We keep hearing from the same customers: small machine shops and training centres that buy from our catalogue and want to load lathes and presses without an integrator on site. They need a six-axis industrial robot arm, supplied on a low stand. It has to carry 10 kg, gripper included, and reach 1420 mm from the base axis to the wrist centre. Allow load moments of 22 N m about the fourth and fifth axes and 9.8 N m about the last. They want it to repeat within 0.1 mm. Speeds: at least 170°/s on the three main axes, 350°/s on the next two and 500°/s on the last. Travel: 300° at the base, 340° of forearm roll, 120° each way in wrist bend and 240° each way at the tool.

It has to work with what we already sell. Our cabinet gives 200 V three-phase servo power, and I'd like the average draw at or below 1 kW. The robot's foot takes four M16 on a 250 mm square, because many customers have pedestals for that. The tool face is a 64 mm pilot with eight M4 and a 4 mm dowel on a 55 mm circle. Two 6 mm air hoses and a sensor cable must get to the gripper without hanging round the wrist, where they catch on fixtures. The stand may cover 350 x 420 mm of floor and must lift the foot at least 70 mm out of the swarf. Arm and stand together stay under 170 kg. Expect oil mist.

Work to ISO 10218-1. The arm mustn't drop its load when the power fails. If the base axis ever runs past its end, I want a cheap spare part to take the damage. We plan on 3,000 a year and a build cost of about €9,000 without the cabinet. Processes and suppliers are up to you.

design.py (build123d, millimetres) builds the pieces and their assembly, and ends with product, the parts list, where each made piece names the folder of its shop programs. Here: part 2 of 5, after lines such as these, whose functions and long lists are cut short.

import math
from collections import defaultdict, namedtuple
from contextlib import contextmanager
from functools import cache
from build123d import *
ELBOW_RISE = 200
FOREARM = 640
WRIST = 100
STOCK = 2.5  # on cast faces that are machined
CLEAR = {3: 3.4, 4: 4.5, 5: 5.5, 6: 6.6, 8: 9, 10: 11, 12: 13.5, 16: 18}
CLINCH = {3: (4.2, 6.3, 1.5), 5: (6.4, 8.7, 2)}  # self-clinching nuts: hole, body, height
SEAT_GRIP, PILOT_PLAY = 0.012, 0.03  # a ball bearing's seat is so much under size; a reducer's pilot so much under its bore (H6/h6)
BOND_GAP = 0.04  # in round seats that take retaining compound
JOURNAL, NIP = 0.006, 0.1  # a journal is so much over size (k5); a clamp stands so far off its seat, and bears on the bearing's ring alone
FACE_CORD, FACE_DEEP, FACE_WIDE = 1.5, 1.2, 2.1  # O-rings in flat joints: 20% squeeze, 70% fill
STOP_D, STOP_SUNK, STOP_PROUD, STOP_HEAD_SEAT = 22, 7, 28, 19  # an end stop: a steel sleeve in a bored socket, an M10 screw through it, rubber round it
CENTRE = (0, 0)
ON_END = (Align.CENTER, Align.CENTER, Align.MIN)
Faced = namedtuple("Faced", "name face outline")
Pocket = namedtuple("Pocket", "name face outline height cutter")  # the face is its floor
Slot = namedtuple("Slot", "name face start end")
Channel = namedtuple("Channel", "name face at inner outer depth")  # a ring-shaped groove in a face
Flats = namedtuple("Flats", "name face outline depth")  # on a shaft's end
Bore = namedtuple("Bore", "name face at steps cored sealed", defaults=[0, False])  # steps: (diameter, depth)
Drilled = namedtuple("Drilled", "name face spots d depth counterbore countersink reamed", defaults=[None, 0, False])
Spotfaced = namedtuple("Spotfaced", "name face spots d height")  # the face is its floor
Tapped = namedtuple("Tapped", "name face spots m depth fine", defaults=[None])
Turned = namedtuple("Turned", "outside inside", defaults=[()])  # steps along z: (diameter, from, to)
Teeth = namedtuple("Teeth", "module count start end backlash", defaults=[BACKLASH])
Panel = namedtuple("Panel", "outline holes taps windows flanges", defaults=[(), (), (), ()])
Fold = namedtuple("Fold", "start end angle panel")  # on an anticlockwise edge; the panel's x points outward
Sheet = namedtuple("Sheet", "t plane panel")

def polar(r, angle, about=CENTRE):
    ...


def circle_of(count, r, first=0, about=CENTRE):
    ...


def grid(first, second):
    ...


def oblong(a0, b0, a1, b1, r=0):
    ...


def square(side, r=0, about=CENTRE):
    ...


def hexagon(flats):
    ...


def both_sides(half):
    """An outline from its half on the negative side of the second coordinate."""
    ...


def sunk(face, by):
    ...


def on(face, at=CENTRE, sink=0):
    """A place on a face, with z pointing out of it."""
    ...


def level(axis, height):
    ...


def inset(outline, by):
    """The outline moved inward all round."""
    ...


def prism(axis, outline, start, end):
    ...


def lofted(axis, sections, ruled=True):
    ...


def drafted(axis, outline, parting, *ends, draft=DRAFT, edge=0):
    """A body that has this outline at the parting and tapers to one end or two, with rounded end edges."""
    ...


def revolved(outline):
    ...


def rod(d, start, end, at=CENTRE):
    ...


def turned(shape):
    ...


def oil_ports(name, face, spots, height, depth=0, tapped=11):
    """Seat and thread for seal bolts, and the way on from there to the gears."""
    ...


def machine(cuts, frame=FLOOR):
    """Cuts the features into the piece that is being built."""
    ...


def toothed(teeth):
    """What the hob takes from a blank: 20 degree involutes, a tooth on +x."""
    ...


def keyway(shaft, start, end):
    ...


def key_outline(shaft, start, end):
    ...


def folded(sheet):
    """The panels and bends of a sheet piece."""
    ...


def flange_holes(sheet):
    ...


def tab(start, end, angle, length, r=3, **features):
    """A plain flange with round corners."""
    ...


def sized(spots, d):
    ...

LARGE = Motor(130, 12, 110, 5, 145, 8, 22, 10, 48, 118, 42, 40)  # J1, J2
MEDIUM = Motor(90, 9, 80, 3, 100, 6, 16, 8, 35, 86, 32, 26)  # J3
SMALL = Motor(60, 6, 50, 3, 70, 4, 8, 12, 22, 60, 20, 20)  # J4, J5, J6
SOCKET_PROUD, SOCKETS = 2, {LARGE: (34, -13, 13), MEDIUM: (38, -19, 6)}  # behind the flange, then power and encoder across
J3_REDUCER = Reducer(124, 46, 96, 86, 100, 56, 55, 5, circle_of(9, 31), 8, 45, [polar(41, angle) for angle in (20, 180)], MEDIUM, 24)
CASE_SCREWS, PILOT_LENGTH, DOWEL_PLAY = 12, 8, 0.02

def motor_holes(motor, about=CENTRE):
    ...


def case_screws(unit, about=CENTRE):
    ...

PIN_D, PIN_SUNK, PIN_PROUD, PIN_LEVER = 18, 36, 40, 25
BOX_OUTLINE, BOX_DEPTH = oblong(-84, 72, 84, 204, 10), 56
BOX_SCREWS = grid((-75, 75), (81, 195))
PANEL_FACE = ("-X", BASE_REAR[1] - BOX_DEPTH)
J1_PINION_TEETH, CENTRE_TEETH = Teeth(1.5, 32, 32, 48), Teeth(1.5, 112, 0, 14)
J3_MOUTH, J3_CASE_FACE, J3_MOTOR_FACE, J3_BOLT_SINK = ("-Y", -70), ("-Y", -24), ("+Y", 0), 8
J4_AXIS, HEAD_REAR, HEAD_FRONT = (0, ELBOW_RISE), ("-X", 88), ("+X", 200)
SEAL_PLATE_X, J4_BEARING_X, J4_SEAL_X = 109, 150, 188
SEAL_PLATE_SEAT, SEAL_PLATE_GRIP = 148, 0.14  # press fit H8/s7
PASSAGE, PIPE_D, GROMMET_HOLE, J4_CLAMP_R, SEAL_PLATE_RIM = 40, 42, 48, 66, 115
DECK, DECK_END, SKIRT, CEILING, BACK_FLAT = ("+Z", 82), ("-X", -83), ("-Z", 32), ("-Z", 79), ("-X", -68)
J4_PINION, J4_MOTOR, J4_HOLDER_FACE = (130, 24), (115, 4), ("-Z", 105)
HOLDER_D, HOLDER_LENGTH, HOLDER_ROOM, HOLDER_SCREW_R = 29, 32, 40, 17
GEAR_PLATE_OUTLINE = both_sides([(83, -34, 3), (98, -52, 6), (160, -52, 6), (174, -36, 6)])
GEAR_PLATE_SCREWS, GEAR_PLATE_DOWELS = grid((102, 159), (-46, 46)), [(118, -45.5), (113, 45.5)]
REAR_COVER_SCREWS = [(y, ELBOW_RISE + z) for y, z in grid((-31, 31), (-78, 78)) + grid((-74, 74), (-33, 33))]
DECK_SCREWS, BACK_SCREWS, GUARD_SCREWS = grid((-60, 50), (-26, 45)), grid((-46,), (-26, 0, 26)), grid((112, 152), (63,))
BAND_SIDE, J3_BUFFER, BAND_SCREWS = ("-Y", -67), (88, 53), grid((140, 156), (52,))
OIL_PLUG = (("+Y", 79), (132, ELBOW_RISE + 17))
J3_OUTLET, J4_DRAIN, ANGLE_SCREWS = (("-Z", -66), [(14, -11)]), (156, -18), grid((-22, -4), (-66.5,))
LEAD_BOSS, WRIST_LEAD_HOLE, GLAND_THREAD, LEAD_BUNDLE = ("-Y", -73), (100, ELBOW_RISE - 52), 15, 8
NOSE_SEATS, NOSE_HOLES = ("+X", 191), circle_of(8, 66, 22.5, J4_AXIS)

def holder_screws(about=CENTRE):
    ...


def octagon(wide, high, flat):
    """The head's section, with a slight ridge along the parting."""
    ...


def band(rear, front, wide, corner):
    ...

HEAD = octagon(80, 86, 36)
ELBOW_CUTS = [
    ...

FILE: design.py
    Tapped("bracket screws", BAND_SIDE, BAND_SCREWS, 5, 14),
    Spotfaced("lead gland seat", LEAD_BOSS, [WRIST_LEAD_HOLE], 28, 8),
    Tapped("lead gland", LEAD_BOSS, [WRIST_LEAD_HOLE], 16, 35, fine=1.5),
    Pocket("J3 motor face", J3_MOTOR_FACE, oblong(-84, -84, 71, 65, 10.5), 2 * STOCK, 20),
    Bore("J3 motor seat", J3_MOTOR_FACE, CENTRE, [(MEDIUM.pilot, 5)], 70),
    Spotfaced("J3 case screw seats", sunk(J3_MOTOR_FACE, J3_BOLT_SINK), case_screws(J3_REDUCER), 10.5, J3_BOLT_SINK + STOCK),
    Tapped("J3 motor screws", J3_MOTOR_FACE, motor_holes(MEDIUM), 6, 11),
    Spotfaced("oil plug seat", OIL_PLUG[0], [OIL_PLUG[1]], 22, 3),
    Tapped("oil plug", OIL_PLUG[0], [OIL_PLUG[1]], 8, 15),
    Faced("deck end", DECK_END, oblong(-70, 60, 70, 92)),
    Pocket("rear face", HEAD_REAR, square(196, 60, (0, ELBOW_RISE + 6)), 2 * STOCK, 20),
    Bore("J4 bearing seat", HEAD_REAR, J4_AXIS, [(SEAL_PLATE_SEAT, SEAL_PLATE_RIM - HEAD_REAR[1]), (146, 62 + NIP), (120, 78), (108, 82), (94, 102)], 84),
    Tapped("rear cover screws", HEAD_REAR, REAR_COVER_SCREWS, 4, 9),
    Pocket("strap seat", BACK_FLAT, oblong(-84, -52, 14, 63, 10.5), 2 * STOCK, 20),
    Tapped("strap screws", BACK_FLAT, BACK_SCREWS, 4, 7.5),
    Tapped("cover angle screws", J3_MOTOR_FACE, ANGLE_SCREWS, 4, 8),
    Faced("front face", HEAD_FRONT, square(140, 0, J4_AXIS)),
    Bore("J4 seal seat", HEAD_FRONT, J4_AXIS, [(100, HEAD_FRONT[1] - J4_SEAL_X)], 84),
    Slot("J4 zero mark", HEAD_FRONT, (0, ELBOW_RISE + 54), (0, ELBOW_RISE + 66)),
    Spotfaced("nose hole seats", NOSE_SEATS, NOSE_HOLES, 14, 12),
    Tapped("nose holes", NOSE_SEATS, NOSE_HOLES, 5, 8),
    Pocket("skirt", SKIRT, oblong(74, -80, 200, 80, 10.5), 2 * STOCK, 20),
    Pocket("gear plate seat", CEILING, [(*p[:2], 10.5) for p in inset(GEAR_PLATE_OUTLINE, -2)], 2 * STOCK, 20),
    Bore("pinion holder seat", CEILING, J4_PINION, [(HOLDER_ROOM, 26), (HOLDER_D, 62)]),
    Tapped("holder screws", J4_HOLDER_FACE, holder_screws(J4_PINION), 3, 7),
    Tapped("gear plate screws", CEILING, GEAR_PLATE_SCREWS, 5, 10),
    Drilled("gear plate dowels", CEILING, GEAR_PLATE_DOWELS, 6, 10, reamed=True),
    Tapped("guard screws", SKIRT, GUARD_SCREWS, 4, 10),
    *oil_ports("J3 grease outlet", *J3_OUTLET, 7, 36),
    Pocket("deck", DECK, oblong(-96, -80, 68, 76, 10.5), 2 * STOCK, 20),
    Pocket("deck front", DECK, oblong(56, -76, 75, 76, 5.5), 2 * STOCK, 10),
    Tapped("equipment holes", DECK, DECK_SCREWS, 6, 10.2),
]
J4_CLAMP_TAPS = Tapped("clamp ring screws", ("-X", J4_BEARING_X + NIP), circle_of(8, J4_CLAMP_R, 0, J4_AXIS), 6, 14.5)


@cache
def elbow_casting():
    with BuildPart() as casting:
        add(drafted("Y", [(-72, -72, 52), (72, -72, 72), (72, 80, 6), (-72, 80, 6)], 0, J3_MOUTH[1] - STOCK, STOCK, draft=1.2))
        add(drafted("Y", oblong(DECK_END[1] - STOCK, 66, 100, DECK[1] + 3.5, 5), 0, -62, 62, draft=1.2, edge=3))
        add(lofted("X", [(HEAD_REAR[1] - STOCK, HEAD), (152, HEAD), (HEAD_FRONT[1] + STOCK, octagon(62, 62, 26))]))
        neck = band(91, 180, 54, 20)
        add(lofted("Z", [(SKIRT[1] - STOCK, band(73, 184, 69, 22)), (62, band(73, 193, 69, 22)), (84, band(73, 193, 69, 22)), (98, neck), (168, neck)]))
        add(drafted("Y", oblong(56, SKIRT[1] - STOCK, J3_BUFFER[0] + 18, 83, 3), 0, BAND_SIDE[1] - 2))  # block for the J3 buffer
        add(drafted("Y", square(27, 13.5, WRIST_LEAD_HOLE), -40, LEAD_BOSS[1] - STOCK))  # boss for the lead gland
    return casting.part


@cache
def elbow_rooms():
    with BuildPart() as skirt:
        add(drafted("Z", inset(GEAR_PLATE_OUTLINE, -4.5), SKIRT[1] - 2 * STOCK, CEILING[1] - STOCK))
        add(drafted("Z", oblong(100, -38, 166, 38, 14), 70, 101, edge=4))
        add(drafted("Z", oblong(101, -37, 165, 0, 12), 70, 122, edge=4))
    reducer = on(J3_MOUTH) * revolved([(0, 5), (60, 5), (59, -43.5), (37, -43.5), (37, -75), (0, -75)])
    head = on(("+X", 0), J4_AXIS) * revolved([(0, 83), (69, 83), (68.5, 147.5), (56, 147.5), (52, 165), (44, 168), (44, 205), (0, 205)])
    return [reducer, head, skirt.part]


def make_elbow_housing():
    with BuildPart() as housing:
        add(elbow_casting())
        add(elbow_rooms(), mode=Mode.SUBTRACT)
        machine([*ELBOW_CUTS, J4_CLAMP_TAPS])
    return housing.part


# ---------------------------------------------------------------- elbow covers and plates
GEAR_PLATE_FACE = ("-Z", CEILING[1] - 8)
GEAR_PLATE = Sheet(8, level("Z", GEAR_PLATE_FACE[1]), Panel(GEAR_PLATE_OUTLINE, [(*J4_MOTOR, SMALL.pilot - 3)]))
GEAR_PLATE_CUTS = [
    Bore("motor seat", GEAR_PLATE_FACE, J4_MOTOR, [(SMALL.pilot, 8.5)], SMALL.pilot - 3),
    Tapped("motor screws", GEAR_PLATE_FACE, motor_holes(SMALL, J4_MOTOR), 4, 9.5),
    Drilled("screw holes", GEAR_PLATE_FACE, GEAR_PLATE_SCREWS, CLEAR[5], 8.5),
    Tapped("oil drain", GEAR_PLATE_FACE, [J4_DRAIN], 8, 10.5),
    Drilled("dowels", GEAR_PLATE_FACE, GEAR_PLATE_DOWELS, 6 + DOWEL_PLAY, 9, reamed=True),
]
CAP_OUTLINE, CAP_WALL, CAP_DEPTH, CAP_DISH, CAP_NOTCH = [p for p in HEAD if p[2:]], 3, 9, (31, 43), 10
J3_COVER_OUTLINE, J3_COVER_SPAN = [(-73, -61, 54), (64, -61, 60), (64, 61, 60), (-73, 61, 54)], (1, 152)
J3_COVER_WALL, J3_COVER_DRAFT, J3_COVER_DOME = 2.5, 3.5, 28
STRAP_T, STRAP_KNEE, TONGUE = 2, 9.1, 7
STRAP = Sheet(STRAP_T, level("X", BACK_FLAT[1] - STRAP_T), Panel(
    both_sides([(-56, -36, 8), (-14, -36, 16), (-1, -TONGUE), (STRAP_KNEE, -TONGUE)]), sized(BACK_SCREWS, CLEAR[4]),
    flanges=[tab((STRAP_KNEE, -TONGUE), (STRAP_KNEE, TONGUE), J3_COVER_DRAFT, 18, holes=[(11, TONGUE, CLINCH[5][0])])]))
ANGLE_EDGE = -60.3
COVER_ANGLE = Sheet(2, level("Y", J3_MOTOR_FACE[1] + 2), Panel(
    [(-29, -73, 3), (3, -73, 3), (3, ANGLE_EDGE), (-29, ANGLE_EDGE, 3)], sized(ANGLE_SCREWS, CLEAR[4]),
    flanges=[tab((3, ANGLE_EDGE), (-18, ANGLE_EDGE), J3_COVER_DRAFT - 90, 18, holes=[(10, 10.5, CLINCH[5][0])])]))
STRAP_NUT, ANGLE_NUT = flange_holes(STRAP) + flange_holes(COVER_ANGLE)
J3_COVER_SEATS = [place * on(("-Z", -J3_COVER_WALL - 0.03)) for place in (STRAP_NUT, ANGLE_NUT)]
GUARD_TOP, GUARD_TIE = SKIRT[1] - 6, (91, -62)
GUARD = Sheet(3, level("Y", 51.5), Panel(
    [(75, -84, 4), (105, -84), (181, GUARD_TOP), (75, GUARD_TOP, 3)], sized(circle_of(2, 8, 0, GUARD_TIE), 5),
    flanges=[tab((162, GUARD_TOP), (92, GUARD_TOP), -90, 14.5, holes=[(y - 54.5, 162 - x, CLEAR[4]) for x, y in GUARD_SCREWS]), tab((105, -84), (181, GUARD_TOP), 90, 70, holes=[(62, 74, 6)])]))
ELBOW_BRACKET = Sheet(4, level("Y", BAND_SIDE[1]), Panel([(132, 42, 4), (172, 42, 4), (172, 72), (148, 72), (132, 60, 4)], sized(BAND_SCREWS, CLEAR[5]), flanges=[tab((172, 72), (148, 72), 90, 48, holes=sized(grid((11, 39), (12,)), 6))]))


@cache
def j3_cover_body(wall=0):
    return drafted("Y", inset(J3_COVER_OUTLINE, wall), J3_COVER_SPAN[0], J3_COVER_SPAN[1] - wall, draft=J3_COVER_DRAFT, edge=J3_COVER_DOME - wall)


def j3_cover_gaps():  # for the motor's plugs and the cover angle
    return [drafted("Y", oblong(36, -35, 80, 20), 0, 56, draft=4), drafted("Y", oblong(-32, -70, 6, -52), 0, 5, draft=4)]


def make_j3_cover():
    with BuildPart() as cover:
        add(j3_cover_body())
        add([j3_cover_body(J3_COVER_WALL), *j3_cover_gaps()], mode=Mode.SUBTRACT)
        with Locations(*J3_COVER_SEATS):
            Cylinder(CLEAR[5] / 2, 4 * J3_COVER_WALL, mode=Mode.SUBTRACT)
    return cover.part


def make_gear_plate():
    with BuildPart() as plate:
        add(folded(GEAR_PLATE))
        machine(GEAR_PLATE_CUTS)
    return plate.part


def rear_cover_dish(wall=0):
    (inner, outer), floor = (r + wall for r in CAP_DISH), CAP_WALL - 2 * wall
    return on(HEAD_REAR, J4_AXIS) * revolved([(0, floor), (inner - 2 * wall, floor, 4), (outer + wall, CAP_DEPTH + 1), (0, CAP_DEPTH + 1)])


@cache
def rear_cover_body():
    """A cap with a shallow rim, dished round the guide pipe, and notched for its screws."""
    with BuildPart() as body:
        add(drafted("X", CAP_OUTLINE, HEAD_REAR[1], HEAD_REAR[1] - CAP_DEPTH, draft=6, edge=3.5))
        add(rear_cover_dish(), mode=Mode.SUBTRACT)
        for y, z in REAR_COVER_SCREWS:
            outward_from_axis = Pos(HEAD_REAR[1], y, z) * Rot(math.degrees(math.atan2(z - ELBOW_RISE, y)), 0, 0)
            add(outward_from_axis * drafted("X", oblong(-CAP_NOTCH / 2, -CAP_NOTCH / 2, 20, CAP_NOTCH / 2, 4.5), -CAP_DEPTH - 1, -CAP_WALL, draft=3), mode=Mode.SUBTRACT)
    return body.part


def rear_cover_rooms():  # ribs keep the coiled wrist leads out of the hollow
    with BuildPart() as hollow:
        add(drafted("X", inset(CAP_OUTLINE, CAP_WALL), HEAD_REAR[1], HEAD_REAR[1] - CAP_DEPTH + CAP_WALL, draft=6, edge=1.5))
        add(rear_cover_dish(CAP_WALL), mode=Mode.SUBTRACT)
        add([drafted("X", square(CAP_NOTCH + 5, CAP_NOTCH / 2 + 2.5, at), HEAD_REAR[1] - CAP_DEPTH, HEAD_REAR[1] + 1) for at in REAR_COVER_SCREWS], mode=Mode.SUBTRACT)
        add([on(HEAD_REAR, J4_AXIS) * Rot(0, 0, 45 * k) * drafted("Z", oblong(25, -1.1, 95, 1.1), CAP_DEPTH, -1) for k in range(8)], mode=Mode.SUBTRACT)
    return [*hollow.solids(), *[on(HEAD_REAR, at) * rod(d, 0, CAP_WALL) for *at, d in [*sized(REAR_COVER_SCREWS, CLEAR[4]), (*J4_AXIS, GROMMET_HOLE)]]]


def make_rear_cover():
    with BuildPart() as cover:
        add(rear_cover_body())
        add(rear_cover_rooms(), mode=Mode.SUBTRACT)
    return cover.part


def make_cover_strap():
    with BuildPart() as strap:
        add(folded(STRAP))
    return strap.part


def make_cover_angle():
    with BuildPart() as angle:
        add(folded(COVER_ANGLE))
    return angle.part


def make_motor_guard():
    with BuildPart() as guard:
        add(folded(GUARD))
    return guard.part


def make_elbow_bracket():
    with BuildPart() as bracket:
        add(folded(ELBOW_BRACKET))
    return bracket.part


# ---------------------------------------------------------------- forearm (its beam lies toward -y)
ROOT, NOSE, BULKHEAD, BEAM_TOP, BEAM_BACK = ("-X", 202), ("+X", 520), ("-X", 498), -26, -110
FOREARM_SECTION = both_sides([(BEAM_BACK, -38, 6), (-97, -50.6, 6), (BEAM_TOP, -52), (19, -51, 8), (49, -21, 8)])
HOOD_BAND, HOOD_BAND_X = both_sides([(10, -49), (24, -48, 4), (51, -21, 8)]), 365  # a raised band stiffens the hood's mouth
HOOD_CUT = [(408, 60), (421, 18, 10), (428, BEAM_TOP, 14), (540, BEAM_TOP), (540, 60)]
SPLIT_ANGLE, SPLIT_LENGTH = 11.5, 296
SPLIT = Pos(216, -39, 0) * Rot(0, 0, -SPLIT_ANGLE) * Rot(90, 0, 0)  # the cover's face: x along it, z out of the forearm
GASKET_T, GASKET_GAP = 1, 0.8
SPLIT_FACE, SPLIT_SCREWS = ("+Z", -GASKET_GAP), grid((39, 108, 177, 246), (-46, 46))
END_LAND, END_SCREWS = 9, grid((SPLIT_LENGTH - 4.5,), (-42, 42))  # the gasket's end lies on the bulkhead, between two more screws
SPINDLE_BOLTS = circle_of(8, 34.5, 22.5)
PINION_Y = -85
J5_MOTOR, J5_PINION, J6_MOTOR, J6_PINION = (-65, 10), (PINION_Y, 25), (-61, -10), (PINION_Y, -17)
CASE_REAR, CASE_FRONT, CASE_PAD = ("-X", 344), ("+X", 367), ("-Y", -32)
CASE_FOOT_SCREWS, CASE_TOE_SCREW, CASE_DOWELS = grid((350, 361), (-31,)), (385, 34), [(384, -33), (396, 33.5)]
BAY_FLOOR, TIE_AT, TIE_SCREW = ("-Y", -30), (300, -25), (300, -35)
WRIST_SCREWS, REAR_WRIST_SCREWS, WRIST_DOWELS = grid((-45, -33), (-43, 43)), grid((-103.5,), (4, -37)), grid((-58,), (-43, 43))
REAR_SCREW_SEAT, REAR_SCREW_FLOOR = ("-X", 513), ("-Y", -98)  # their heads lie outside the motor bay, their holes 4 or more from the oil
NOSE_THROUGH, DRIVE_SEAL_DEEP = NOSE[1] - BULKHEAD[1] + 4, 15.5
INNER_MOTOR_SCREWS, OUTER_MOTOR_SCREWS = ([at for at in motor_holes(SMALL, J6_MOTOR) if (at[0] > J6_MOTOR[0]) == inner] for inner in (True, False))
COLLAR_D, COLLAR_T, PIPE_LIP, PIPE_END, PIPE_BOSS_END = 45, 3.5, 41, 243, 249
HOOD_WEB, HOOD_COLLAR = (361.5, 366), 362  # a web carries the wrist sleeve's collar in a cored seat, so that the sleeve clears the hood's edge
HOOD_HOLE, HOOD_FACETS = Tapped("equipment hole", ("+Y", 51), [(380, 0)], 5, 9.5), [Rot(angle, 0, 0) for angle in (-45, 45)]
FOREARM_CUTS = [
    Faced("root face", ROOT, square(116)),
    Bore("spindle and pipe seats", ROOT, CENTRE, [(80, 3), (COLLAR_D, PIPE_END - ROOT[1]), (PIPE_LIP, PIPE_BOSS_END + 1 - ROOT[1])], 33),
    Slot("zero mark", ROOT, (0, 45), (0, 54)),
    Tapped("spindle bolts", ("-X", ROOT[1] + 3), SPINDLE_BOLTS, 5, 12),
    Pocket("lead slot", ("-X", 240), oblong(-36.5, -8.5, -19, 8.5, 5.5), 36, 10),
    Faced("wrist face", NOSE, oblong(-116, -58, -20, 58)),
    Bore("J6 motor seat", NOSE, J6_MOTOR, [(SMALL.pilot, NOSE_THROUGH)]),
    Bore("drive shaft seal seat", NOSE, J5_PINION, [(13, DRIVE_SEAL_DEEP), (11, NOSE_THROUGH)]),
    Tapped("wrist screws", NOSE, WRIST_SCREWS, 5, 11),
    Drilled("rear wrist screws", NOSE, REAR_WRIST_SCREWS, CLEAR[5], 8),
    Drilled("inner motor screws", NOSE, INNER_MOTOR_SCREWS, CLEAR[4], NOSE_THROUGH, (7.5, 4.5)),
    Drilled("way for the tap", NOSE, OUTER_MOTOR_SCREWS, 4.2, 10),
    Tapped("outer motor screws", sunk(NOSE, 10), OUTER_MOTOR_SCREWS, 4, NOSE_THROUGH - 10),
    Drilled("dowels", NOSE, WRIST_DOWELS, 4 + DOWEL_PLAY, 7, reamed=True),
    Pocket("bulkhead", BAY_FLOOR, oblong(BULKHEAD[1] - 20, -46.5, BULKHEAD[1], 41, 8.2), 81, 16),
    *[Pocket("rear wrist screw seat", REAR_SCREW_FLOOR, oblong(REAR_SCREW_SEAT[1] - 14, z - below, REAR_SCREW_SEAT[1], z + 8.5, 3.2), 13, 6) for (_, z), below in zip(REAR_WRIST_SCREWS, (8.5, 16))],
    Pocket("gear case pad", CASE_PAD, oblong(326, -40.5, 418, 40.5, 6.5), 4, 12),
    Tapped("gear case screws", CASE_PAD, [*CASE_FOOT_SCREWS, CASE_TOE_SCREW], 5, 10),
    Drilled("gear case dowels", CASE_PAD, CASE_DOWELS, 5.98, 10, reamed=True),  # R7, so that they stay tight in aluminium
    Tapped("tie mount screw", BAY_FLOOR, [TIE_SCREW], 4, 7.5),
]
SPLIT_CUTS = [
    Pocket("cover face", SPLIT_FACE, oblong(-0.5, -70, SPLIT_LENGTH + 0.5, 70, 10.5), 16, 20),
    Tapped("cover screws", SPLIT_FACE, SPLIT_SCREWS + END_SCREWS, 4, 10),
]


@cache
def forearm_casting():
    with BuildPart() as casting:
        add(prism("X", FOREARM_SECTION, ROOT[1] - 2 * STOCK, NOSE[1] + 2 * STOCK))
        add(drafted("Y", oblong(ROOT[1] - STOCK, -60, NOSE[1] + STOCK, 60), BEAM_TOP, -115, 55, draft=1.1), mode=Mode.INTERSECT)
        add(lofted("X", [(HOOD_BAND_X - 3, inset(HOOD_BAND, 3)), (HOOD_BAND_X, HOOD_BAND), (HOOD_CUT[2][0], HOOD_BAND)]))
        add(prism("Z", HOOD_CUT, -60, 60), mode=Mode.SUBTRACT)
        add(SPLIT * prism("Y", [(-30, 16), (0, 10), (2, STOCK), (SPLIT_LENGTH - 2, STOCK), (SPLIT_LENGTH, 20), (SPLIT_LENGTH, 90), (-30, 90)], -60, 60), mode=Mode.SUBTRACT)
    return casting.part


@cache
def forearm_rooms():
    with BuildPart() as tunnel:
        add(prism("X", both_sides([(-24.5, -16, 10), (-4, -46, 10), (17, -46, 8), (44, -19, 8)]), 224, 450))
        add(prism("X", both_sides([(-30, -28), (28, -28, 27)]), 220, PIPE_BOSS_END), mode=Mode.SUBTRACT)  # boss for the pipe; it shuts the lead slot off from the tunnel
        add(prism("X", square(120), *HOOD_WEB), mode=Mode.SUBTRACT)
        add(on(("+X", HOOD_COLLAR)) * rod(COLLAR_D + 0.3, -10, 10))
        add(on(ROOT) * rod(35, -55, 5))
    with BuildPart() as bay:
        add(drafted("Y", oblong(220, -42, BULKHEAD[1] - STOCK, 42, 8), BEAM_BACK, BAY_FLOOR[1], draft=0.6))
        add(prism("Y", oblong(340, -45, 404, 45), CASE_PAD[1] - 2, -28), mode=Mode.SUBTRACT)
    return [tunnel.part, bay.part]


def make_forearm():
    with BuildPart() as forearm:
        add(forearm_casting())
        add(forearm_rooms(), mode=Mode.SUBTRACT)
        machine(FOREARM_CUTS)
        machine(SPLIT_CUTS, SPLIT)
        for facet in HOOD_FACETS:
            machine([HOOD_HOLE], facet)
    return forearm.part


SHELL_WALL, SHELL_STOCK, NOTCH_FLOOR, END_NOTCH_FLOOR, NOTCH_WIDE = 3.6, 1.5, 8, 4, 13
GASKET = Sheet(GASKET_T, level("Z", SPLIT_FACE[1]), Panel(
    both_sides([(0, -51.5, 2), (SPLIT_LENGTH - END_LAND, -50.5, 20), (SPLIT_LENGTH, -49.5, 2)]), sized(SPLIT_SCREWS + END_SCREWS, CLEAR[4]),
    windows=[oblong(5, -41, SPLIT_LENGTH - END_LAND, 41, 4)]))
FOREARM_COVER_CUTS = [
    Faced("joint face", ("-Z", 0), oblong(-8, -60, SPLIT_LENGTH + 8, 60)),
    Drilled("screw holes", ("-Z", 0), SPLIT_SCREWS + END_SCREWS, CLEAR[4], NOTCH_FLOOR + 1),
]


@cache
def forearm_cover_body(wall=0):
    """The cover as cast, or with a wall the room in it; notches take the screws."""
    with BuildPart() as body:
        add(SPLIT.inverse() * prism("X", inset(FOREARM_SECTION, wall), 190, 530))
        add(prism("Y", inset([(0, -10), (0.6, 8, 10), (6, 58, 14), (24, 76), (SPLIT_LENGTH - 3, 76), (SPLIT_LENGTH + 0.3, -10)], wall), -60, 60), mode=Mode.INTERSECT)
        split(bisect_by=Plane.XY.offset(-SHELL_STOCK))
        for x, y in SPLIT_SCREWS + END_SCREWS:
            floor, ahead = (END_NOTCH_FLOOR, NOTCH_WIDE) if (x, y) in END_SCREWS else (NOTCH_FLOOR, NOTCH_WIDE / 2)
            notch = oblong(x - NOTCH_WIDE / 2, y - math.copysign(3.9, y), x + ahead, y * 1.4, 4)
            add(lofted("Z", [(-5 if wall else floor, inset(notch, -0.7 * wall)), (80, inset(notch, -0.7 * wall - 1.3))]), mode=Mode.SUBTRACT)
    return body.part


def make_forearm_cover():
    with BuildPart() as cover:
        add(forearm_cover_body())
        add(forearm_cover_body(SHELL_WALL), mode=Mode.SUBTRACT)
        machine(FOREARM_COVER_CUTS)
    return cover.part


def make_forearm_gasket():
    with BuildPart() as gasket:
        add(folded(GASKET))
    return gasket.part


# the J5 motor's gear case
CASE_OUTLINE = [(-30, -39, 2), (-30, 39.5, 2), (-71, 39.5, 8), (-78, 46, 8), (-94, 46, 8), (-105.8, 34, 8), (-105.8, 14, 8), (-96, -21, 5), (-44.5, -21, 3), (-44.5, -39, 3)]
LID_SCREWS, LID_DOWELS = [(-52, 31), (-48, -4), (-82, -6)], [(-47, 20), (-93, 1)]
LID_T, CASE_RIM = 8, CASE_FRONT[1] + STOCK
TOE_TOP, TOE_SEAT, TOE_STEP, TOE_END = ("-Y", -40), ("-Y", -39), (391, 22), 403  # a toe under the lid takes the third screw and two dowels, 68 apart
LID_FACE = ("+X", CASE_FRONT[1] + LID_T)
GEAR_CASE_CUTS = [
    Faced("motor face", CASE_REAR, oblong(-112, -45, -24, 52)),
    Bore("motor seat", CASE_REAR, J5_MOTOR, [(SMALL.pilot, 4), (22, 25)]),
    Tapped("motor screws", CASE_REAR, motor_holes(SMALL, J5_MOTOR), 4, 10),
    Pocket("lid face", CASE_FRONT, oblong(-116, -50, TOE_TOP[1] - 0.3, 56, 8.5), 2 * STOCK, 16),
    Bore("wheel pocket", CASE_FRONT, J5_PINION, [(36.5, 13)]),
    Tapped("lid screws", CASE_FRONT, LID_SCREWS, 4, 10),
    Drilled("dowels", CASE_FRONT, LID_DOWELS, 4, 7, reamed=True),
    Faced("foot", ("+Y", CASE_PAD[1]), oblong(338, -45, TOE_END + 6, 45)),
    Drilled("foot holes", ("-Y", -44), CASE_FOOT_SCREWS, CLEAR[5], 13, (10, 0.8)),
    Drilled("toe hole", TOE_TOP, [CASE_TOE_SCREW], CLEAR[5], 9, (10, TOE_SEAT[1] - TOE_TOP[1])),
    Drilled("toe dowels", TOE_TOP, CASE_DOWELS, 6 + DOWEL_PLAY, 9.5, reamed=True),
]
CASE_LID = Sheet(LID_T, level("X", CASE_FRONT[1]), Panel([(-41, -12, 6), (-41, 38.5, 6), *inset(CASE_OUTLINE, 0.6)[2:7], (-92, -12, 6)]))
CASE_LID_CUTS = [
    Bore("bearing seat", ("-X", CASE_FRONT[1]), J5_PINION, [(16 + BOND_GAP, 6), (13.5, LID_T + 0.5)]),
    Drilled("screw holes", ("-X", CASE_FRONT[1]), LID_SCREWS, CLEAR[4], LID_T + 0.5),
    Drilled("dowels", ("-X", CASE_FRONT[1]), LID_DOWELS, 4 + DOWEL_PLAY, LID_T + 1, reamed=True),
]


def gear_case_casting():
    (foot, low, r), (_, high, _) = CASE_OUTLINE[:2]
    with BuildPart() as casting:
        add(drafted("X", oblong(TOE_TOP[1], low, foot, high, r), CASE_RIM, TOE_END, draft=1))
        add(prism("Y", [(TOE_STEP[0], -50), (*TOE_STEP, 4), (TOE_END + 5, TOE_STEP[1] + 2), (TOE_END + 5, -50)], -45, -25), mode=Mode.SUBTRACT)  # clears the J6 encoder
        add(drafted("X", CASE_OUTLINE, CASE_RIM, CASE_REAR[1] - 1.5, draft=1))
    return casting.part


def make_gear_case():
    with BuildPart() as case:
        add(gear_case_casting())
        machine(GEAR_CASE_CUTS)
    return case.part


def make_gear_case_lid():
    with BuildPart() as lid:
        add(folded(CASE_LID))
        machine(CASE_LID_CUTS)
    return lid.part


# ---------------------------------------------------------------- wrist
J5_AXIS, WRIST_REAR, WRIST_INNER, WRIST_OUTER = (FOREARM, 0), ("-X", NOSE[1]), ("+Y", -54), ("-Y", -107)

WRIST_ROWS = [  # y, half the width at the forearm and at the J5 axis, and the nose's reach beyond that axis
    (BEAM_BACK, 38, 57.5, 63.5), (-104, 45.5, 63, 69), (-97, 50, 66.3, 72.3), (PINION_Y, 52, 68, 74), (-73, 51.7, 65, 73.3), (-61, 51.4, 59, 71.5), (-48, 51.1, 50.5, 68), (BEAM_TOP, 50.6, 50, 67)]
WRIST_SWELL, WRIST_FULLNESS = [(NOSE[1] - STOCK, 0), (548, 0.06), (580, 0.48), (610, 0.88)], 3  # x and the share of the bulge there; the power of the nose's curve
J5_HOLDER_FACE, J6_HOLDER_FACE, J5_CLAMP_FACE, WRIST_STEP = ("-X", 558), ("-X", 556), ("-Y", NIP - 68), ("+X", 540)
J5_BEARING_BORE, J5_BEARING_D, J5_SHOULDER = 70, 86, 81  # slim crossed roller bearing 70 x 86 x 8, and the shoulders on its outer ring
J5_SEAL_BORE, J5_SEAL_D, J5_CORE_D = 74, 82, 76
J5_CLAMP_COUNT, J5_CLAMP_R = 8, 47
WRIST_COVER_SCREWS = [(FOREARM - 61, 0)] + [(FOREARM + x, side * z) for x, z in ((-40, 46), (37, 48), (57, 20)) for side in (-1, 1)]
WRIST_PORTS = (("+X", 709), grid((PINION_Y,), (-11, 11)))  # oil in and out
WRIST_CUTS = [
    Faced("forearm face", WRIST_REAR, oblong(-116, -58, -20, 58)),
    Bore("J5 holder seat", WRIST_REAR, J5_PINION, [(HOLDER_ROOM, 38), (HOLDER_D, 39 + HOLDER_LENGTH)], 0),
    Bore("J6 holder seat", WRIST_REAR, J6_PINION, [(HOLDER_ROOM, 36), (HOLDER_D, 37 + HOLDER_LENGTH)], 0),
    Drilled("pinion ways", WRIST_REAR, [J5_PINION, J6_PINION], 16, 84),
    Bore("motor pinion room", WRIST_REAR, J6_MOTOR, [(24, 14)]),
    Drilled("wrist screws", WRIST_REAR, WRIST_SCREWS, CLEAR[5], 21),
    Tapped("rear wrist screws", WRIST_REAR, REAR_WRIST_SCREWS, 5, 14),
    Drilled("dowels", WRIST_REAR, WRIST_DOWELS, 4, 7, reamed=True),
    Pocket("cover face", WRIST_OUTER, oblong(571, -78, 724, 78, 10.5), 2 * STOCK, 20),
    Bore("J5 bearing seat", WRIST_OUTER, J5_AXIS, [(106 + 2 * FACE_WIDE, FACE_DEEP), (106, 39 + NIP), (J5_BEARING_D, 47), (J5_SHOULDER, 57)], J5_CORE_D - 4),
    Tapped("cover screws", WRIST_OUTER, WRIST_COVER_SCREWS, 4, 10),
    Pocket("inner face", WRIST_INNER, oblong(WRIST_STEP[1], -78, 724, 78, 10.5), 30, 20),
    Slot("zero mark", WRIST_INNER, (FOREARM - 72, 0), (FOREARM - 60, 0)),
    Bore("J5 seal seat", WRIST_INNER, J5_AXIS, [(J5_SEAL_D, 4.2)], J5_CORE_D),
    *oil_ports("oil plugs", *WRIST_PORTS, 6, 20),
]
WRIST_HOLDER_TAPS = [Tapped("holder screws", face, holder_screws(at), 3, 7) for face, at in ((J5_HOLDER_FACE, J5_PINION), (J6_HOLDER_FACE, J6_PINION))]
WRIST_CLAMP_TAPS = [Tapped("clamp ring screws", J5_CLAMP_FACE, circle_of(J5_CLAMP_COUNT, J5_CLAMP_R, 0, J5_AXIS), 3, 7)]
WRIST_COVER_T, WRIST_COVER_STOCK, WRIST_COVER_REAR, WRIST_COVER_ROW = 4, 1, 571.5, (WRIST_OUTER[1], 42, 60.3, 66.3)
WRIST_COVER_FACE = sunk(WRIST_OUTER, -WRIST_COVER_T)
WRIST_COVER_CUTS = [
    Faced("joint face", ("+Y", WRIST_OUTER[1]), oblong(560, -70, 720, 70)),
    Drilled("screw holes", WRIST_COVER_FACE, WRIST_COVER_SCREWS, CLEAR[4], WRIST_COVER_T + 0.5, countersink=9),
]


def wrist_section(y, neck, bulge, nose):
    side = [(x, neck + share * (bulge - neck)) for x, share in WRIST_SWELL]
    for c, s in (polar(1, angle) for angle in (90, 67.5, 45, 22.5)):
        r = (c ** WRIST_FULLNESS + s ** WRIST_FULLNESS) ** (-1 / WRIST_FULLNESS)
        side.append((FOREARM + nose * r * c, bulge * r * s))
    points = [Vector(x, y, z) for x, z in both_sides([*side, (FOREARM + nose, 0)])]
    skin = Edge.make_spline(points, [Vector(30, 0, 0), Vector(-30, 0, 0)], parameters=list(range(len(points))), scale=False)
    return Wire([skin, Edge.make_line(points[-1], points[0])])


@cache
def wrist_casting():
    with BuildPart() as casting:
        add([Solid.make_loft([wrist_section(*row) for row in rows]) for rows in (WRIST_ROWS[:4], WRIST_ROWS[3:7], WRIST_ROWS[6:])])
        add(prism("Z", [(541, -20), (543, WRIST_INNER[1] + STOCK), (720, WRIST_INNER[1] + STOCK), (720, -20)], -70, 70), mode=Mode.SUBTRACT)
        add(drafted("Y", oblong(NOSE[1] - STOCK + 0.1, -90, 740, 90), PINION_Y, -120, -20, draft=1.1), mode=Mode.INTERSECT)
    return casting.part


@cache
def wrist_cover_casting():
    """A lid whose edge carries on the round of the housing's underside."""
    y, *sizes = WRIST_COVER_ROW
    with BuildPart() as casting:
        add(Solid.make_loft([wrist_section(y - out, *[size - by for size in sizes]) for out, by in ((-WRIST_COVER_STOCK, -0.3), (WRIST_COVER_T / 2, 1), (WRIST_COVER_T, 2.8))]))
        add(drafted("Y", oblong(WRIST_COVER_REAR, -90, 740, 90), y + 2, y - 10, draft=3), mode=Mode.INTERSECT)
    return casting.part


def wrist_rooms():
    holders = [on(WRIST_REAR, at) * revolved([(0, 5), (17.5, 5), (17.5, -33.5), (12, -33.5), (12, -66.5), (0, -66.5)]) for at in (J5_PINION, J6_PINION)]
    return [on(WRIST_OUTER, J5_AXIS) * revolved([(0, 5), (50, 5), (49, -36.5), (J5_CORE_D / 2, -36.5), (J5_CORE_D / 2, -58), (0, -58)]), *holders]


def make_wrist_housing():
    with BuildPart() as housing:
        add(wrist_casting())
        add(wrist_rooms(), mode=Mode.SUBTRACT)
        machine(WRIST_CUTS + WRIST_HOLDER_TAPS + WRIST_CLAMP_TAPS)
    return housing.part


def make_wrist_cover():
    with BuildPart() as cover:
        add(wrist_cover_casting())
        machine(WRIST_COVER_CUTS)
    return cover.part


TILT_JOINT, TILT_TOP, J6_FRONT = -45.5, ("+Y", -34), ("+X", 83)
TRANSFER_TEETH = Teeth(1, 41, 38.5, 45, 0.05)  # the pair's 0.1 of backlash takes 0.14 of run-out, growth in hardening and centre error
IDLER = (TRANSFER_TEETH.module * TRANSFER_TEETH.count, 0)
TILT_SCREWS, TILT_DOWELS = grid((-48, -10, 28), (-46, 46)), grid((-30,), (-46, 46))
CAP_SCREWS = circle_of(6, 46.5, 30)
HUB_SCREWS, HUB_DOWELS = circle_of(6, 30, 30), circle_of(2, 20)
J6_RING_R, J6_REAR, J6_SEAL_X, J6_GEAR_ROOM, J6_MOUTH = 53, 41, 49.5, 76, 45
SEAL_BOSS, SEAL_BOSS_D, NEEDLE_SPAN = ("+X", J6_SEAL_X + 4), 59, (24, 30)  # the seal stands inside the bevel ring's teeth, 3.5 clear of the needle cup
J6_PORTS = (("-X", 42.5), grid((24.5,), (-23.5, 23.5)))  # grease in and out


def tilt_outline(front):
    return both_sides([(-61, -58, 16), (25, -58, 60), (front, -J6_RING_R - 1.5, 2)])


TILT_PLATE = Sheet(8, level("Y", TILT_JOINT), Panel(tilt_outline(J6_FRONT[1] - 0.5), [(0, 0, 22)]))
TILT_PLATE_CUTS = [
    Bore("hub seat", ("+Y", TILT_JOINT), CENTRE, [(26, 8.5)], 22),
    Bore("idler bearing seat", ("+Y", TILT_JOINT), IDLER, [(19 + BOND_GAP, 5.5), (15, 6.2)]),
    Drilled("hub screws", ("+Y", TILT_JOINT), HUB_SCREWS, CLEAR[5], 8.5, countersink=11.2),
    Drilled("hub dowels", ("+Y", TILT_JOINT), HUB_DOWELS, 5 + DOWEL_PLAY, 9, reamed=True),
    Tapped("housing screws", ("+Y", TILT_JOINT), TILT_SCREWS, 4, 9.5),
    Slot("zero mark", ("+Y", TILT_JOINT), (-63, 0), (-59, 0)),
    Drilled("dowels", ("+Y", TILT_JOINT), TILT_DOWELS, 4, 9, reamed=True),
]
J6_HOUSING_CUTS = [
    Faced("plate face", ("-Y", TILT_JOINT), oblong(-68, -64, 92, 64)),
    Bore("cross gear pocket", ("-Y", TILT_JOINT), CENTRE, [(47, 7.5)]),
    Bore("idler pocket", ("-Y", TILT_JOINT), IDLER, [(47, 11), (30, -TILT_JOINT - NEEDLE_SPAN[1]), (10 - 2 * SEAT_GRIP, -TILT_JOINT - NEEDLE_SPAN[0])]),  # R6, for a drawn cup in aluminium
    Drilled("dowels", ("-Y", TILT_JOINT), TILT_DOWELS, 4 + DOWEL_PLAY, 7, reamed=True),
    Faced("cap face", J6_FRONT, square(124)),
    Bore("J6 bearing seat", J6_FRONT, CENTRE, [(80, 15), (J6_GEAR_ROOM, J6_FRONT[1] - SEAL_BOSS[1]), (54, J6_FRONT[1] - J6_SEAL_X), (J6_MOUTH, 45)], 0),
    Channel("room for the ring's teeth", SEAL_BOSS, CENTRE, SEAL_BOSS_D, J6_GEAR_ROOM, 3),
    Tapped("cap screws", J6_FRONT, CAP_SCREWS, 4, 10),
    Drilled("plate screws", TILT_TOP, TILT_SCREWS, CLEAR[4], 12, (8, 3)),
    *oil_ports("grease plugs", *J6_PORTS, 4, tapped=12),
]


@cache
def j6_housing_casting():
    foot = TILT_JOINT - STOCK
    with BuildPart() as casting:
        add(prism("X", both_sides([(foot, -J6_RING_R - 1.2), (J6_RING_R, -J6_RING_R + 1.2, J6_RING_R - 1)]), 30, J6_FRONT[1] + STOCK))
        add(prism("Z", [(J6_REAR - 2, foot), (J6_REAR + 1, 36, 10), (J6_REAR + 26, 58), (100, 58), (100, foot)], -60, 60), mode=Mode.INTERSECT)
        add(drafted("Y", both_sides([(J6_REAR - 4, -33), (J6_REAR + 24, -60), (100, -60)]), foot, 60, draft=1.1), mode=Mode.INTERSECT)
        add(drafted("Y", tilt_outline(J6_FRONT[1] + STOCK), foot, TILT_TOP[1], edge=1.5))
        add(drafted("Y", oblong(14, -34, 70, 34, 20), TILT_TOP[1] - 1, -21.5, draft=35, edge=2))  # bulge over the bevel pinion
    return casting.part


def j6_housing_room():
    return on(J6_FRONT) * revolved([(0, 5), (36, 5), (35, -29, 3), (0, -29)])


def make_j6_housing():
    with BuildPart() as housing:
        add(j6_housing_casting())
        add(j6_housing_room(), mode=Mode.SUBTRACT)
        machine(J6_HOUSING_CUTS)
    return housing.part


def make_tilt_plate():
    with BuildPart() as plate:
        add(folded(TILT_PLATE))
        machine(TILT_PLATE_CUTS)
    return plate.part


# ---------------------------------------------------------------- junction box and connector panel
JBOX_T, JBOX_REAR, JBOX_FRONT, JBOX_RIGHT, JBOX_LEFT, JBOX_TOP = 1.5, -78, 72, -46, 140, 186  # the fittings on its right side pass inside the upper arm
JBOX_SIDE, JBOX_END, JBOX_LID = ("-Y", JBOX_RIGHT - 2 * JBOX_T), ("-X", JBOX_REAR - 2), ("+Z", JBOX_TOP)
JBOX_FLOOR, JBOX_WALL_FOOT = ("+Z", DECK[1] + JBOX_T), DECK[1] + 2 * JBOX_T
JBOX_MOUNT = ("+Z", JBOX_FLOOR[1] + CLINCH[3][2])
AIR_PORTS, GLANDS, LID_PORTS = grid((-56, -22, 12), (133,)), grid((50,), (152, 108)), [(-50, 36), (-4, 12)]
JBOX_LID_SCREWS = grid((JBOX_REAR + 17, JBOX_FRONT - 17), (JBOX_RIGHT + 6, JBOX_LEFT - 6))
FILTER_SPOTS, VALVE_AT, TERMINALS_AT = grid((90, 120), (146,)), (-26, 72), (46, 96)
FILTER_SCREWS = [(y, z + dz) for y, z in FILTER_SPOTS for dz in (-18, 18)]
VALVE_SCREWS, TERMINAL_SCREWS = [(VALVE_AT[0] + dx, VALVE_AT[1]) for dx in (-41, 41)], [(TERMINALS_AT[0] + dx, TERMINALS_AT[1]) for dx in (-19, 19)]


def jbox_side(start, end, holes=()):
    high, long = JBOX_TOP - 3 * JBOX_T - JBOX_WALL_FOOT, JBOX_FRONT - JBOX_REAR
    lip = tab((high, 3), (high, long - 3), 90, 12, holes=sized(grid((6,), (14, long - 20)), CLINCH[3][0]))
    return Fold(start, end, 90, Panel(oblong(0, 0, high, long), [(z - JBOX_WALL_FOOT, x - JBOX_REAR, d) for x, z, d in holes], flanges=[lip]))


def lid_end(spots, d):
    return [(JBOX_TOP - 2 * JBOX_T - z, JBOX_LEFT + 2 * JBOX_T - y, d) for y, z in spots]


JUNCTION_BOX = Sheet(JBOX_T, level("Z", DECK[1]), Panel(
    oblong(JBOX_REAR, JBOX_RIGHT, JBOX_FRONT, JBOX_LEFT), sized(DECK_SCREWS, CLEAR[6]) + sized(VALVE_SCREWS + TERMINAL_SCREWS, CLINCH[3][0]),
    flanges=[jbox_side((JBOX_REAR, JBOX_RIGHT), (JBOX_FRONT, JBOX_RIGHT), sized(AIR_PORTS, 12.4) + sized(GLANDS, 20.4)), jbox_side((JBOX_FRONT, JBOX_LEFT), (JBOX_REAR, JBOX_LEFT))]))
LID_OUTLINE = oblong(JBOX_REAR + 1, JBOX_SIDE[1], JBOX_FRONT - 1, JBOX_LEFT + 2 * JBOX_T)
JUNCTION_LID = Sheet(JBOX_T, level("Z", JBOX_TOP - JBOX_T), Panel(
    LID_OUTLINE, sized(JBOX_LID_SCREWS, 3.8) + sized(LID_PORTS, 12.4),
    flanges=[tab(LID_OUTLINE[1][:2], LID_OUTLINE[2][:2], -90, 100),
             tab(LID_OUTLINE[3][:2], LID_OUTLINE[0][:2], -90, 100, holes=lid_end(FILTER_SPOTS, 8) + lid_end(FILTER_SCREWS, CLINCH[3][0]))]))
PANEL_T, FOOT_LUG = 4, 3.6
PANEL_OUT, PANEL_IN = ("-X", PANEL_FACE[1] - PANEL_T), ("+X", PANEL_FACE[1])
POWER_AT, SIGNAL_AT, AIR_AT, BATTERY_AT, BOARD_AT = (46, 138), (2, 100), (-30, 100), (-32, 156), (-26, 150)
POWER_SCREWS, SIGNAL_SCREWS = [(POWER_AT[0] + y, POWER_AT[1] + z) for y, z in grid((-16, 16), (-51.5, 51.5))], circle_of(4, 14, 45, SIGNAL_AT)
BATTERY_SCREWS = [(BATTERY_AT[0] + y, BATTERY_AT[1]) for y in (-38, 38)]
BOARD_SIZE, BOARD_T, BOARD_HOLES, BOARD_LIFT = (92, 66), 1.6, grid((-41, 41), (-28, 28)), 8
ENCODER_PINS = ("+5V", "GND", "+6V", "SD{}_P", "SD{}_N", "SHIELD")  # of each encoder's plug
SIGNAL_PINS = ("5V_IN", "GND", *[net.format(k) for k in range(1, 7) for net in ENCODER_PINS[3:5]], "BAT_SENSE", "SHIELD")
CONNECTOR_PANEL = Sheet(PANEL_T, level("X", PANEL_OUT[1]), Panel(
    inset(BOX_OUTLINE, 1), sized(BOX_SCREWS, CLEAR[5]) + [(*SIGNAL_AT, 20.4), (*AIR_AT, 12.4), (*BATTERY_AT, 8)],
    sized(POWER_SCREWS + BATTERY_SCREWS, 4) + sized(SIGNAL_SCREWS + [(BOARD_AT[0] + y, BOARD_AT[1] + z) for y, z in BOARD_HOLES], 3),
    [oblong(POWER_AT[0] - 18, POWER_AT[1] - 43, POWER_AT[0] + 18, POWER_AT[1] + 43, 2)]))


def make_junction_box():
    with BuildPart() as box:
        add(folded(JUNCTION_BOX))
    return box.part


def make_junction_box_lid():
    with BuildPart() as lid:
        add(folded(JUNCTION_LID))
    return lid.part


def make_connector_panel():
    with BuildPart() as panel:
        add(folded(CONNECTOR_PANEL))
    return panel.part


def make_encoder_board():  # shares 5 V and the back-up cells among the six encoders
    with BuildPart() as board:
        Box(*BOARD_SIZE, BOARD_T, align=ON_END)
        with Locations(*BOARD_HOLES):
            Hole(1.6)
    return board.part


# ---------------------------------------------------------------- turned pieces and gears
PRESS, SHIM_T = 0.02, 0.5
PINION_TEETH, WHEEL_TEETH = Teeth(1, 17, 12, 21), Teeth(1, 33, -22, -14)


def tips(teeth):
    return teeth.module * (teeth.count + 2), teeth.start, teeth.end


STOP_SLEEVE = Turned([(STOP_D - BOND_GAP, -STOP_SUNK, STOP_PROUD)], [(CLEAR[10], -STOP_SUNK, STOP_HEAD_SEAT), (17, STOP_HEAD_SEAT, STOP_PROUD)])
J1_STOP_PIN = Turned([(PIN_D - BOND_GAP, -PIN_SUNK, PIN_PROUD)])
BUFFER_D, J1_BUFFER_D = 30, 22
CABLE_TUBE = Turned([(66, 208, 212), (62.08, 212, 236), (60, 236, 334)], [(54, 208, 334)])
CENTRE_GEAR_Z, CENTRE_GEAR_SCREWS = 288, circle_of(6, 43.5)
CENTRE_GEAR = Turned([tips(CENTRE_TEETH)], [(74, 0, 8), (146, 8, 14)])
CENTRE_GEAR_CUTS = [Drilled("screw holes", ("+Z", 8), CENTRE_GEAR_SCREWS, CLEAR[5], 8.5)]
J1_PINION_BLANK = Turned([(38, LARGE.shoulder, 32), tips(J1_PINION_TEETH)], [(LARGE.shaft + BOND_GAP, LARGE.shoulder, 48)])
MOTOR_PINION = Turned([tips(PINION_TEETH)], [(8 + BOND_GAP, 12, 21)])
WHEEL_FLOOR, WHEEL_SEAT, TAIL_END, TAIL_KEY = -20, -10, -19.7, -19.1  # a wheel slides on over its key, and an end screw clamps it
SPUR_WHEEL = Turned([tips(WHEEL_TEETH), (13, -14, WHEEL_SEAT)], [(12.5, -22, WHEEL_FLOOR), (8.02, WHEEL_FLOOR, WHEEL_SEAT)])
TRANSFER_GEAR = Turned([tips(TRANSFER_TEETH)], [(10 - PRESS, 38.5, 45)])
FRONT_BEARING, HOLDER_FLANGE = HOLDER_LENGTH - 8, HOLDER_ROOM - 0.4
PINION_HOLDER = Turned([(HOLDER_FLANGE, -4, -SHIM_T), (HOLDER_D - 0.02, -SHIM_T, HOLDER_LENGTH)], [(26 - SEAT_GRIP, -4, 4), (22, 4, FRONT_BEARING), (26 - SEAT_GRIP, FRONT_BEARING, HOLDER_LENGTH)])
PINION_HOLDER_CUTS = [Drilled("screw holes", ("-Z", -4), holder_screws(), CLEAR[3], 4.5)]
SHIM = Sheet(SHIM_T, level("Z", -SHIM_T), Panel(  # sets a hypoid pinion along its axis: cut in steps of thickness, and chosen at assembly
    square(HOLDER_FLANGE, HOLDER_FLANGE / 2), sized(holder_screws(), 3.2) + [(0, 0, HOLDER_D + 0.2)]))
SPINDLE_END, STACK_RINGS = 157, (154, 160)  # ring gear and spindle meet inside the J4 bearing, each with an O-ring against its bore
J4_SPINDLE = Turned([(80, SPINDLE_END, 166), (88, 166, 172), (80, 172, ROOT[1] + 3)], [(60, SPINDLE_END, ROOT[1] + 3)])
J4_SPINDLE_CUTS = [Drilled("bolt holes", ("-Z", SPINDLE_END), SPINDLE_BOLTS, CLEAR[5], 48.5)]
J4_CLAMP_RING = Turned([(145.4, 145, J4_BEARING_X)], [(108, 145, J4_BEARING_X)])
J4_CLAMP_CUTS = [Drilled("screw holes", ("-Z", 145), circle_of(8, J4_CLAMP_R), CLEAR[6], 5.5)]
SEAL_PLATE = Turned([(SEAL_PLATE_SEAT + SEAL_PLATE_GRIP, SEAL_PLATE_X, SEAL_PLATE_RIM), (113, SEAL_PLATE_RIM, 121)], [(105, SEAL_PLATE_X, 119), (95, 119, 121)])
GUIDE_PIPE = Turned([(PIPE_D, 82, 222), (COLLAR_D + 0.08, 222, PIPE_END)], [(PASSAGE, 82, PIPE_END)])
PIPE_TIE_X, PIPE_TIE_ANGLE = 125, 240
GUIDE_PIPE_CUTS = [Drilled("tie holes", ("+X", PIPE_D / 2), [(2.5 * side, PIPE_TIE_X + 5 * side) for side in (-1, 1)], 4, 2)]
J5_WHEEL_X, SHAFT_END, HEX_DRIVE, HEX_PLAY = 378, 523.5, 7, 0.02  # the hexagon passes inside the seal's lip, and a cone leads the lip on
DRIVE_SHAFT = Turned([(8 + JOURNAL, J5_WHEEL_X + TAIL_END, 373), (9, 373, 510), (8, 512, SHAFT_END)])
DRIVE_SHAFT_CUTS = [Pocket("keyway", ("+X", 2.8), key_outline(8, J5_WHEEL_X + TAIL_KEY, J5_WHEEL_X + TAIL_KEY + 8), 2, 2), Flats("hexagon", ("+Z", SHAFT_END), hexagon(HEX_DRIVE), 11)]
DRIVE_SHAFT_TAP = Tapped("end screw", ("-Z", J5_WHEEL_X + TAIL_END), [CENTRE], 3, 8)
COUPLING = Turned([(12, 513, 536)])
COUPLING_CUTS = [Drilled("bore", ("-Z", 513), [CENTRE], HEX_DRIVE, 24, countersink=9.5)]
CROSS_BEARINGS, CROSS_SEAL_Z, J6_RING_END, RING_KEY = ((46, 52), (74, 80)), 66, 101, (82, 100)  # the hub's nose carries the second bearing under the J6 ring's teeth
J5_HUB = Turned([(25.99, 46, 53.5), (J5_SEAL_BORE, 53.5, 60), (J5_BEARING_BORE, 60, 66), (26, 66, CROSS_BEARINGS[1][1])],
                [(22 - SEAT_GRIP, *CROSS_BEARINGS[0]), (18.5, CROSS_BEARINGS[0][1], CROSS_SEAL_Z), (20, CROSS_SEAL_Z, CROSS_BEARINGS[1][0]), (22 - SEAT_GRIP, *CROSS_BEARINGS[1])])
J5_HUB_CUTS = [Tapped("screw holes", ("+Z", 66), HUB_SCREWS, 5, 14.5), Drilled("dowels", ("+Z", 66), HUB_DOWELS, 5, 14, reamed=True)]
J5_CLAMP_RING = Turned([(105, 68, 71)], [(J5_SHOULDER, 68, 71)])
J5_CLAMP_CUTS = [Drilled("screw holes", ("+Z", 71), circle_of(J5_CLAMP_COUNT, J5_CLAMP_R), CLEAR[3], 3.5, countersink=6.72)]
CROSS_TRACK, CROSS_END = (CROSS_BEARINGS[0][1], CROSS_BEARINGS[1][0]), J6_RING_END - 0.5
CROSS_SHAFT = Turned([(10 + JOURNAL, TRANSFER_TEETH.start, CROSS_TRACK[0]), (12, *CROSS_TRACK), (10 + JOURNAL, CROSS_TRACK[1], CROSS_END)])
TRANSFER_KEY = 38.6
TRANSFER_KEYWAY = Pocket("gear keyway", ("+X", 3.2), key_outline(10, TRANSFER_KEY - 3, TRANSFER_KEY + 6), 2.5, 3)
CROSS_SHAFT_CUTS = [TRANSFER_KEYWAY, Pocket("keyway", ("+X", 3.2), key_outline(10, RING_KEY[0] - 1.5, CROSS_END + 2), 2.5, 3), Tapped("end screw", ("+Z", CROSS_END), [CENTRE], 3, 8)]
LOCK_THREAD, LOCK_PITCH, LOCK_NUT_SPAN, FLANGE_KEY = 48, 1, (54, 58), (59.5, 67.5)
FLANGE_REAR = J6_SEAL_X + 0.2
COLLAR_SEAT = WRIST - 4  # the wrist sleeve passes loosely through the flange to a collar in its face
TOOL_FLANGE = Turned([(46, FLANGE_REAR, LOCK_NUT_SPAN[0]), (LOCK_THREAD, LOCK_NUT_SPAN[0], 60), (50, 60, 81), (58, 81, 84), (64, 84, WRIST)], [(43, FLANGE_REAR, LOCK_NUT_SPAN[0]), (42, LOCK_NUT_SPAN[0], COLLAR_SEAT), (COLLAR_D, COLLAR_SEAT, WRIST)])
TOOL_FLANGE_CUTS = [  # hollow tool face: pilot 64 h7, eight M4 and a 4 H7 dowel on a 55 circle
    Tapped("tool screws", ("+Z", WRIST), circle_of(8, 27.5, 22.5), 4, 8), Drilled("tool dowel", ("+Z", WRIST), [(27.5, 0)], 4, 7, reamed=True),
    Slot("zero mark", ("+Z", WRIST), (-34, 0), (-30, 0)), *[Pocket("keyway", floor, key_outline(50, FLANGE_KEY[0] - 1.5, FLANGE_KEY[1] + 1.5), 2.5, 3) for floor in (("+X", 23.2), ("-X", -23.2))]]
J6_CAP = Turned([(79.96, 81, J6_FRONT[1] + NIP), (104, J6_FRONT[1] + NIP, 92)], [(71, 81, 86), (76, 86, 92)])
J6_CAP_CUTS = [Drilled("screw holes", ("+Z", 92), CAP_SCREWS, CLEAR[4], 9.5, (8, 4.5)), Slot("zero mark", ("+Z", 92), (-54, 0), (-42, 0))]


@cache
def make_stop_sleeve():
    with BuildPart() as sleeve:
        add(turned(STOP_SLEEVE))
    return sleeve.part


@cache
def make_buffer(outside=BUFFER_D, bore=STOP_D, length=STOP_PROUD):
    with BuildPart() as buffer:
        Cylinder(outside / 2, length, align=ON_END)
        Hole(bore / 2)
    return buffer.part


def make_j1_buffer():
    return make_buffer(J1_BUFFER_D, PIN_D, PIN_PROUD)


def make_j1_stop_pin():
    with BuildPart() as pin:
        add(turned(J1_STOP_PIN))
    return pin.part


def make_cable_tube():
    with BuildPart() as tube:
        add(turned(CABLE_TUBE))
    return tube.part


def make_centre_gear():
    with BuildPart() as gear:
        add(turned(CENTRE_GEAR))
        add(toothed(CENTRE_TEETH), mode=Mode.SUBTRACT)
        machine(CENTRE_GEAR_CUTS)
    return gear.part


def keyed_gear(blank, teeth, shaft):
    with BuildPart() as gear:
        add(turned(blank))
        add(toothed(teeth), mode=Mode.SUBTRACT)
        add(keyway(shaft, *min(blank.inside)[1:]), mode=Mode.SUBTRACT)
    return gear.part


def make_j1_pinion():
    return keyed_gear(J1_PINION_BLANK, J1_PINION_TEETH, LARGE.shaft)


@cache
def make_motor_pinion():
    return keyed_gear(MOTOR_PINION, PINION_TEETH, 8)


@cache
def make_spur_wheel():
    return keyed_gear(SPUR_WHEEL, WHEEL_TEETH, 8)


@cache
def make_transfer_gear():
    return keyed_gear(TRANSFER_GEAR, TRANSFER_TEETH, 10)


def make_coupling():
    with BuildPart() as sleeve:
        add(turned(COUPLING))
        machine(COUPLING_CUTS)
        add(hexagon_bar(HEX_DRIVE + HEX_PLAY, *COUPLING.outside[0][1:]), mode=Mode.SUBTRACT)
    return sleeve.part


@cache
def make_pinion_holder():
    with BuildPart() as holder:
        add(turned(PINION_HOLDER))
        machine(PINION_HOLDER_CUTS)
    return holder.part


@cache
def make_shim():
    with BuildPart() as shim:
        add(folded(SHIM))
    return shim.part


def make_j4_spindle():
    with BuildPart() as spindle:
        add(turned(J4_SPINDLE))
        add(o_ring_groove(80, STACK_RINGS[1], FACE_CORD), mode=Mode.SUBTRACT)
        machine(J4_SPINDLE_CUTS)
    return spindle.part


def make_j4_clamp_ring():
    with BuildPart() as ring:
        add(turned(J4_CLAMP_RING))
        machine(J4_CLAMP_CUTS)
    return ring.part


def make_seal_plate():
    with BuildPart() as plate:
        add(turned(SEAL_PLATE))
    return plate.part


def make_guide_pipe():
    with BuildPart() as pipe:
        add(turned(GUIDE_PIPE))
        machine(GUIDE_PIPE_CUTS)
    return pipe.part


def make_drive_shaft():
    with BuildPart() as shaft:
        add(turned(DRIVE_SHAFT))
        machine([*DRIVE_SHAFT_CUTS, DRIVE_SHAFT_TAP])
    return shaft.part


def make_j5_hub():
    with BuildPart() as hub:
        add(turned(J5_HUB))
        machine(J5_HUB_CUTS)
    return hub.part


def make_j5_clamp_ring():
    with BuildPart() as ring:
        add(turned(J5_CLAMP_RING))
        machine(J5_CLAMP_CUTS)
    return ring.part


def make_cross_shaft():
    with BuildPart() as shaft:
        add(turned(CROSS_SHAFT))
        machine(CROSS_SHAFT_CUTS)
    return shaft.part


def make_tool_flange():
    with BuildPart() as flange:
        add(turned(TOOL_FLANGE))
        machine(TOOL_FLANGE_CUTS)
    return flange.part


def make_j6_cap():
    with BuildPart() as cap:
        add(turned(J6_CAP))
        machine(J6_CAP_CUTS)
    return cap.part


# ---------------------------------------------------------------- bought units
def chamfered_square(side, corner, r):
    h = side / 2
    return both_sides([(-h, corner - h, r), (corner - h, -h, r), (h - corner, -h, r), (h, corner - h, r)])


def motor_sockets(motor):
    """The mouths of the power and the encoder socket, z pointing out."""
    if motor is SMALL:
        return [Pos(12, y, -motor.stator - motor.brake - motor.encoder) * Rot(180, 0, 0) for y in (-9, 9)]
    back, *across = SOCKETS[motor]
    return [Pos(motor.side / 2 + SOCKET_PROUD, y, -back) * Rot(0, 90, 0) for y in across]
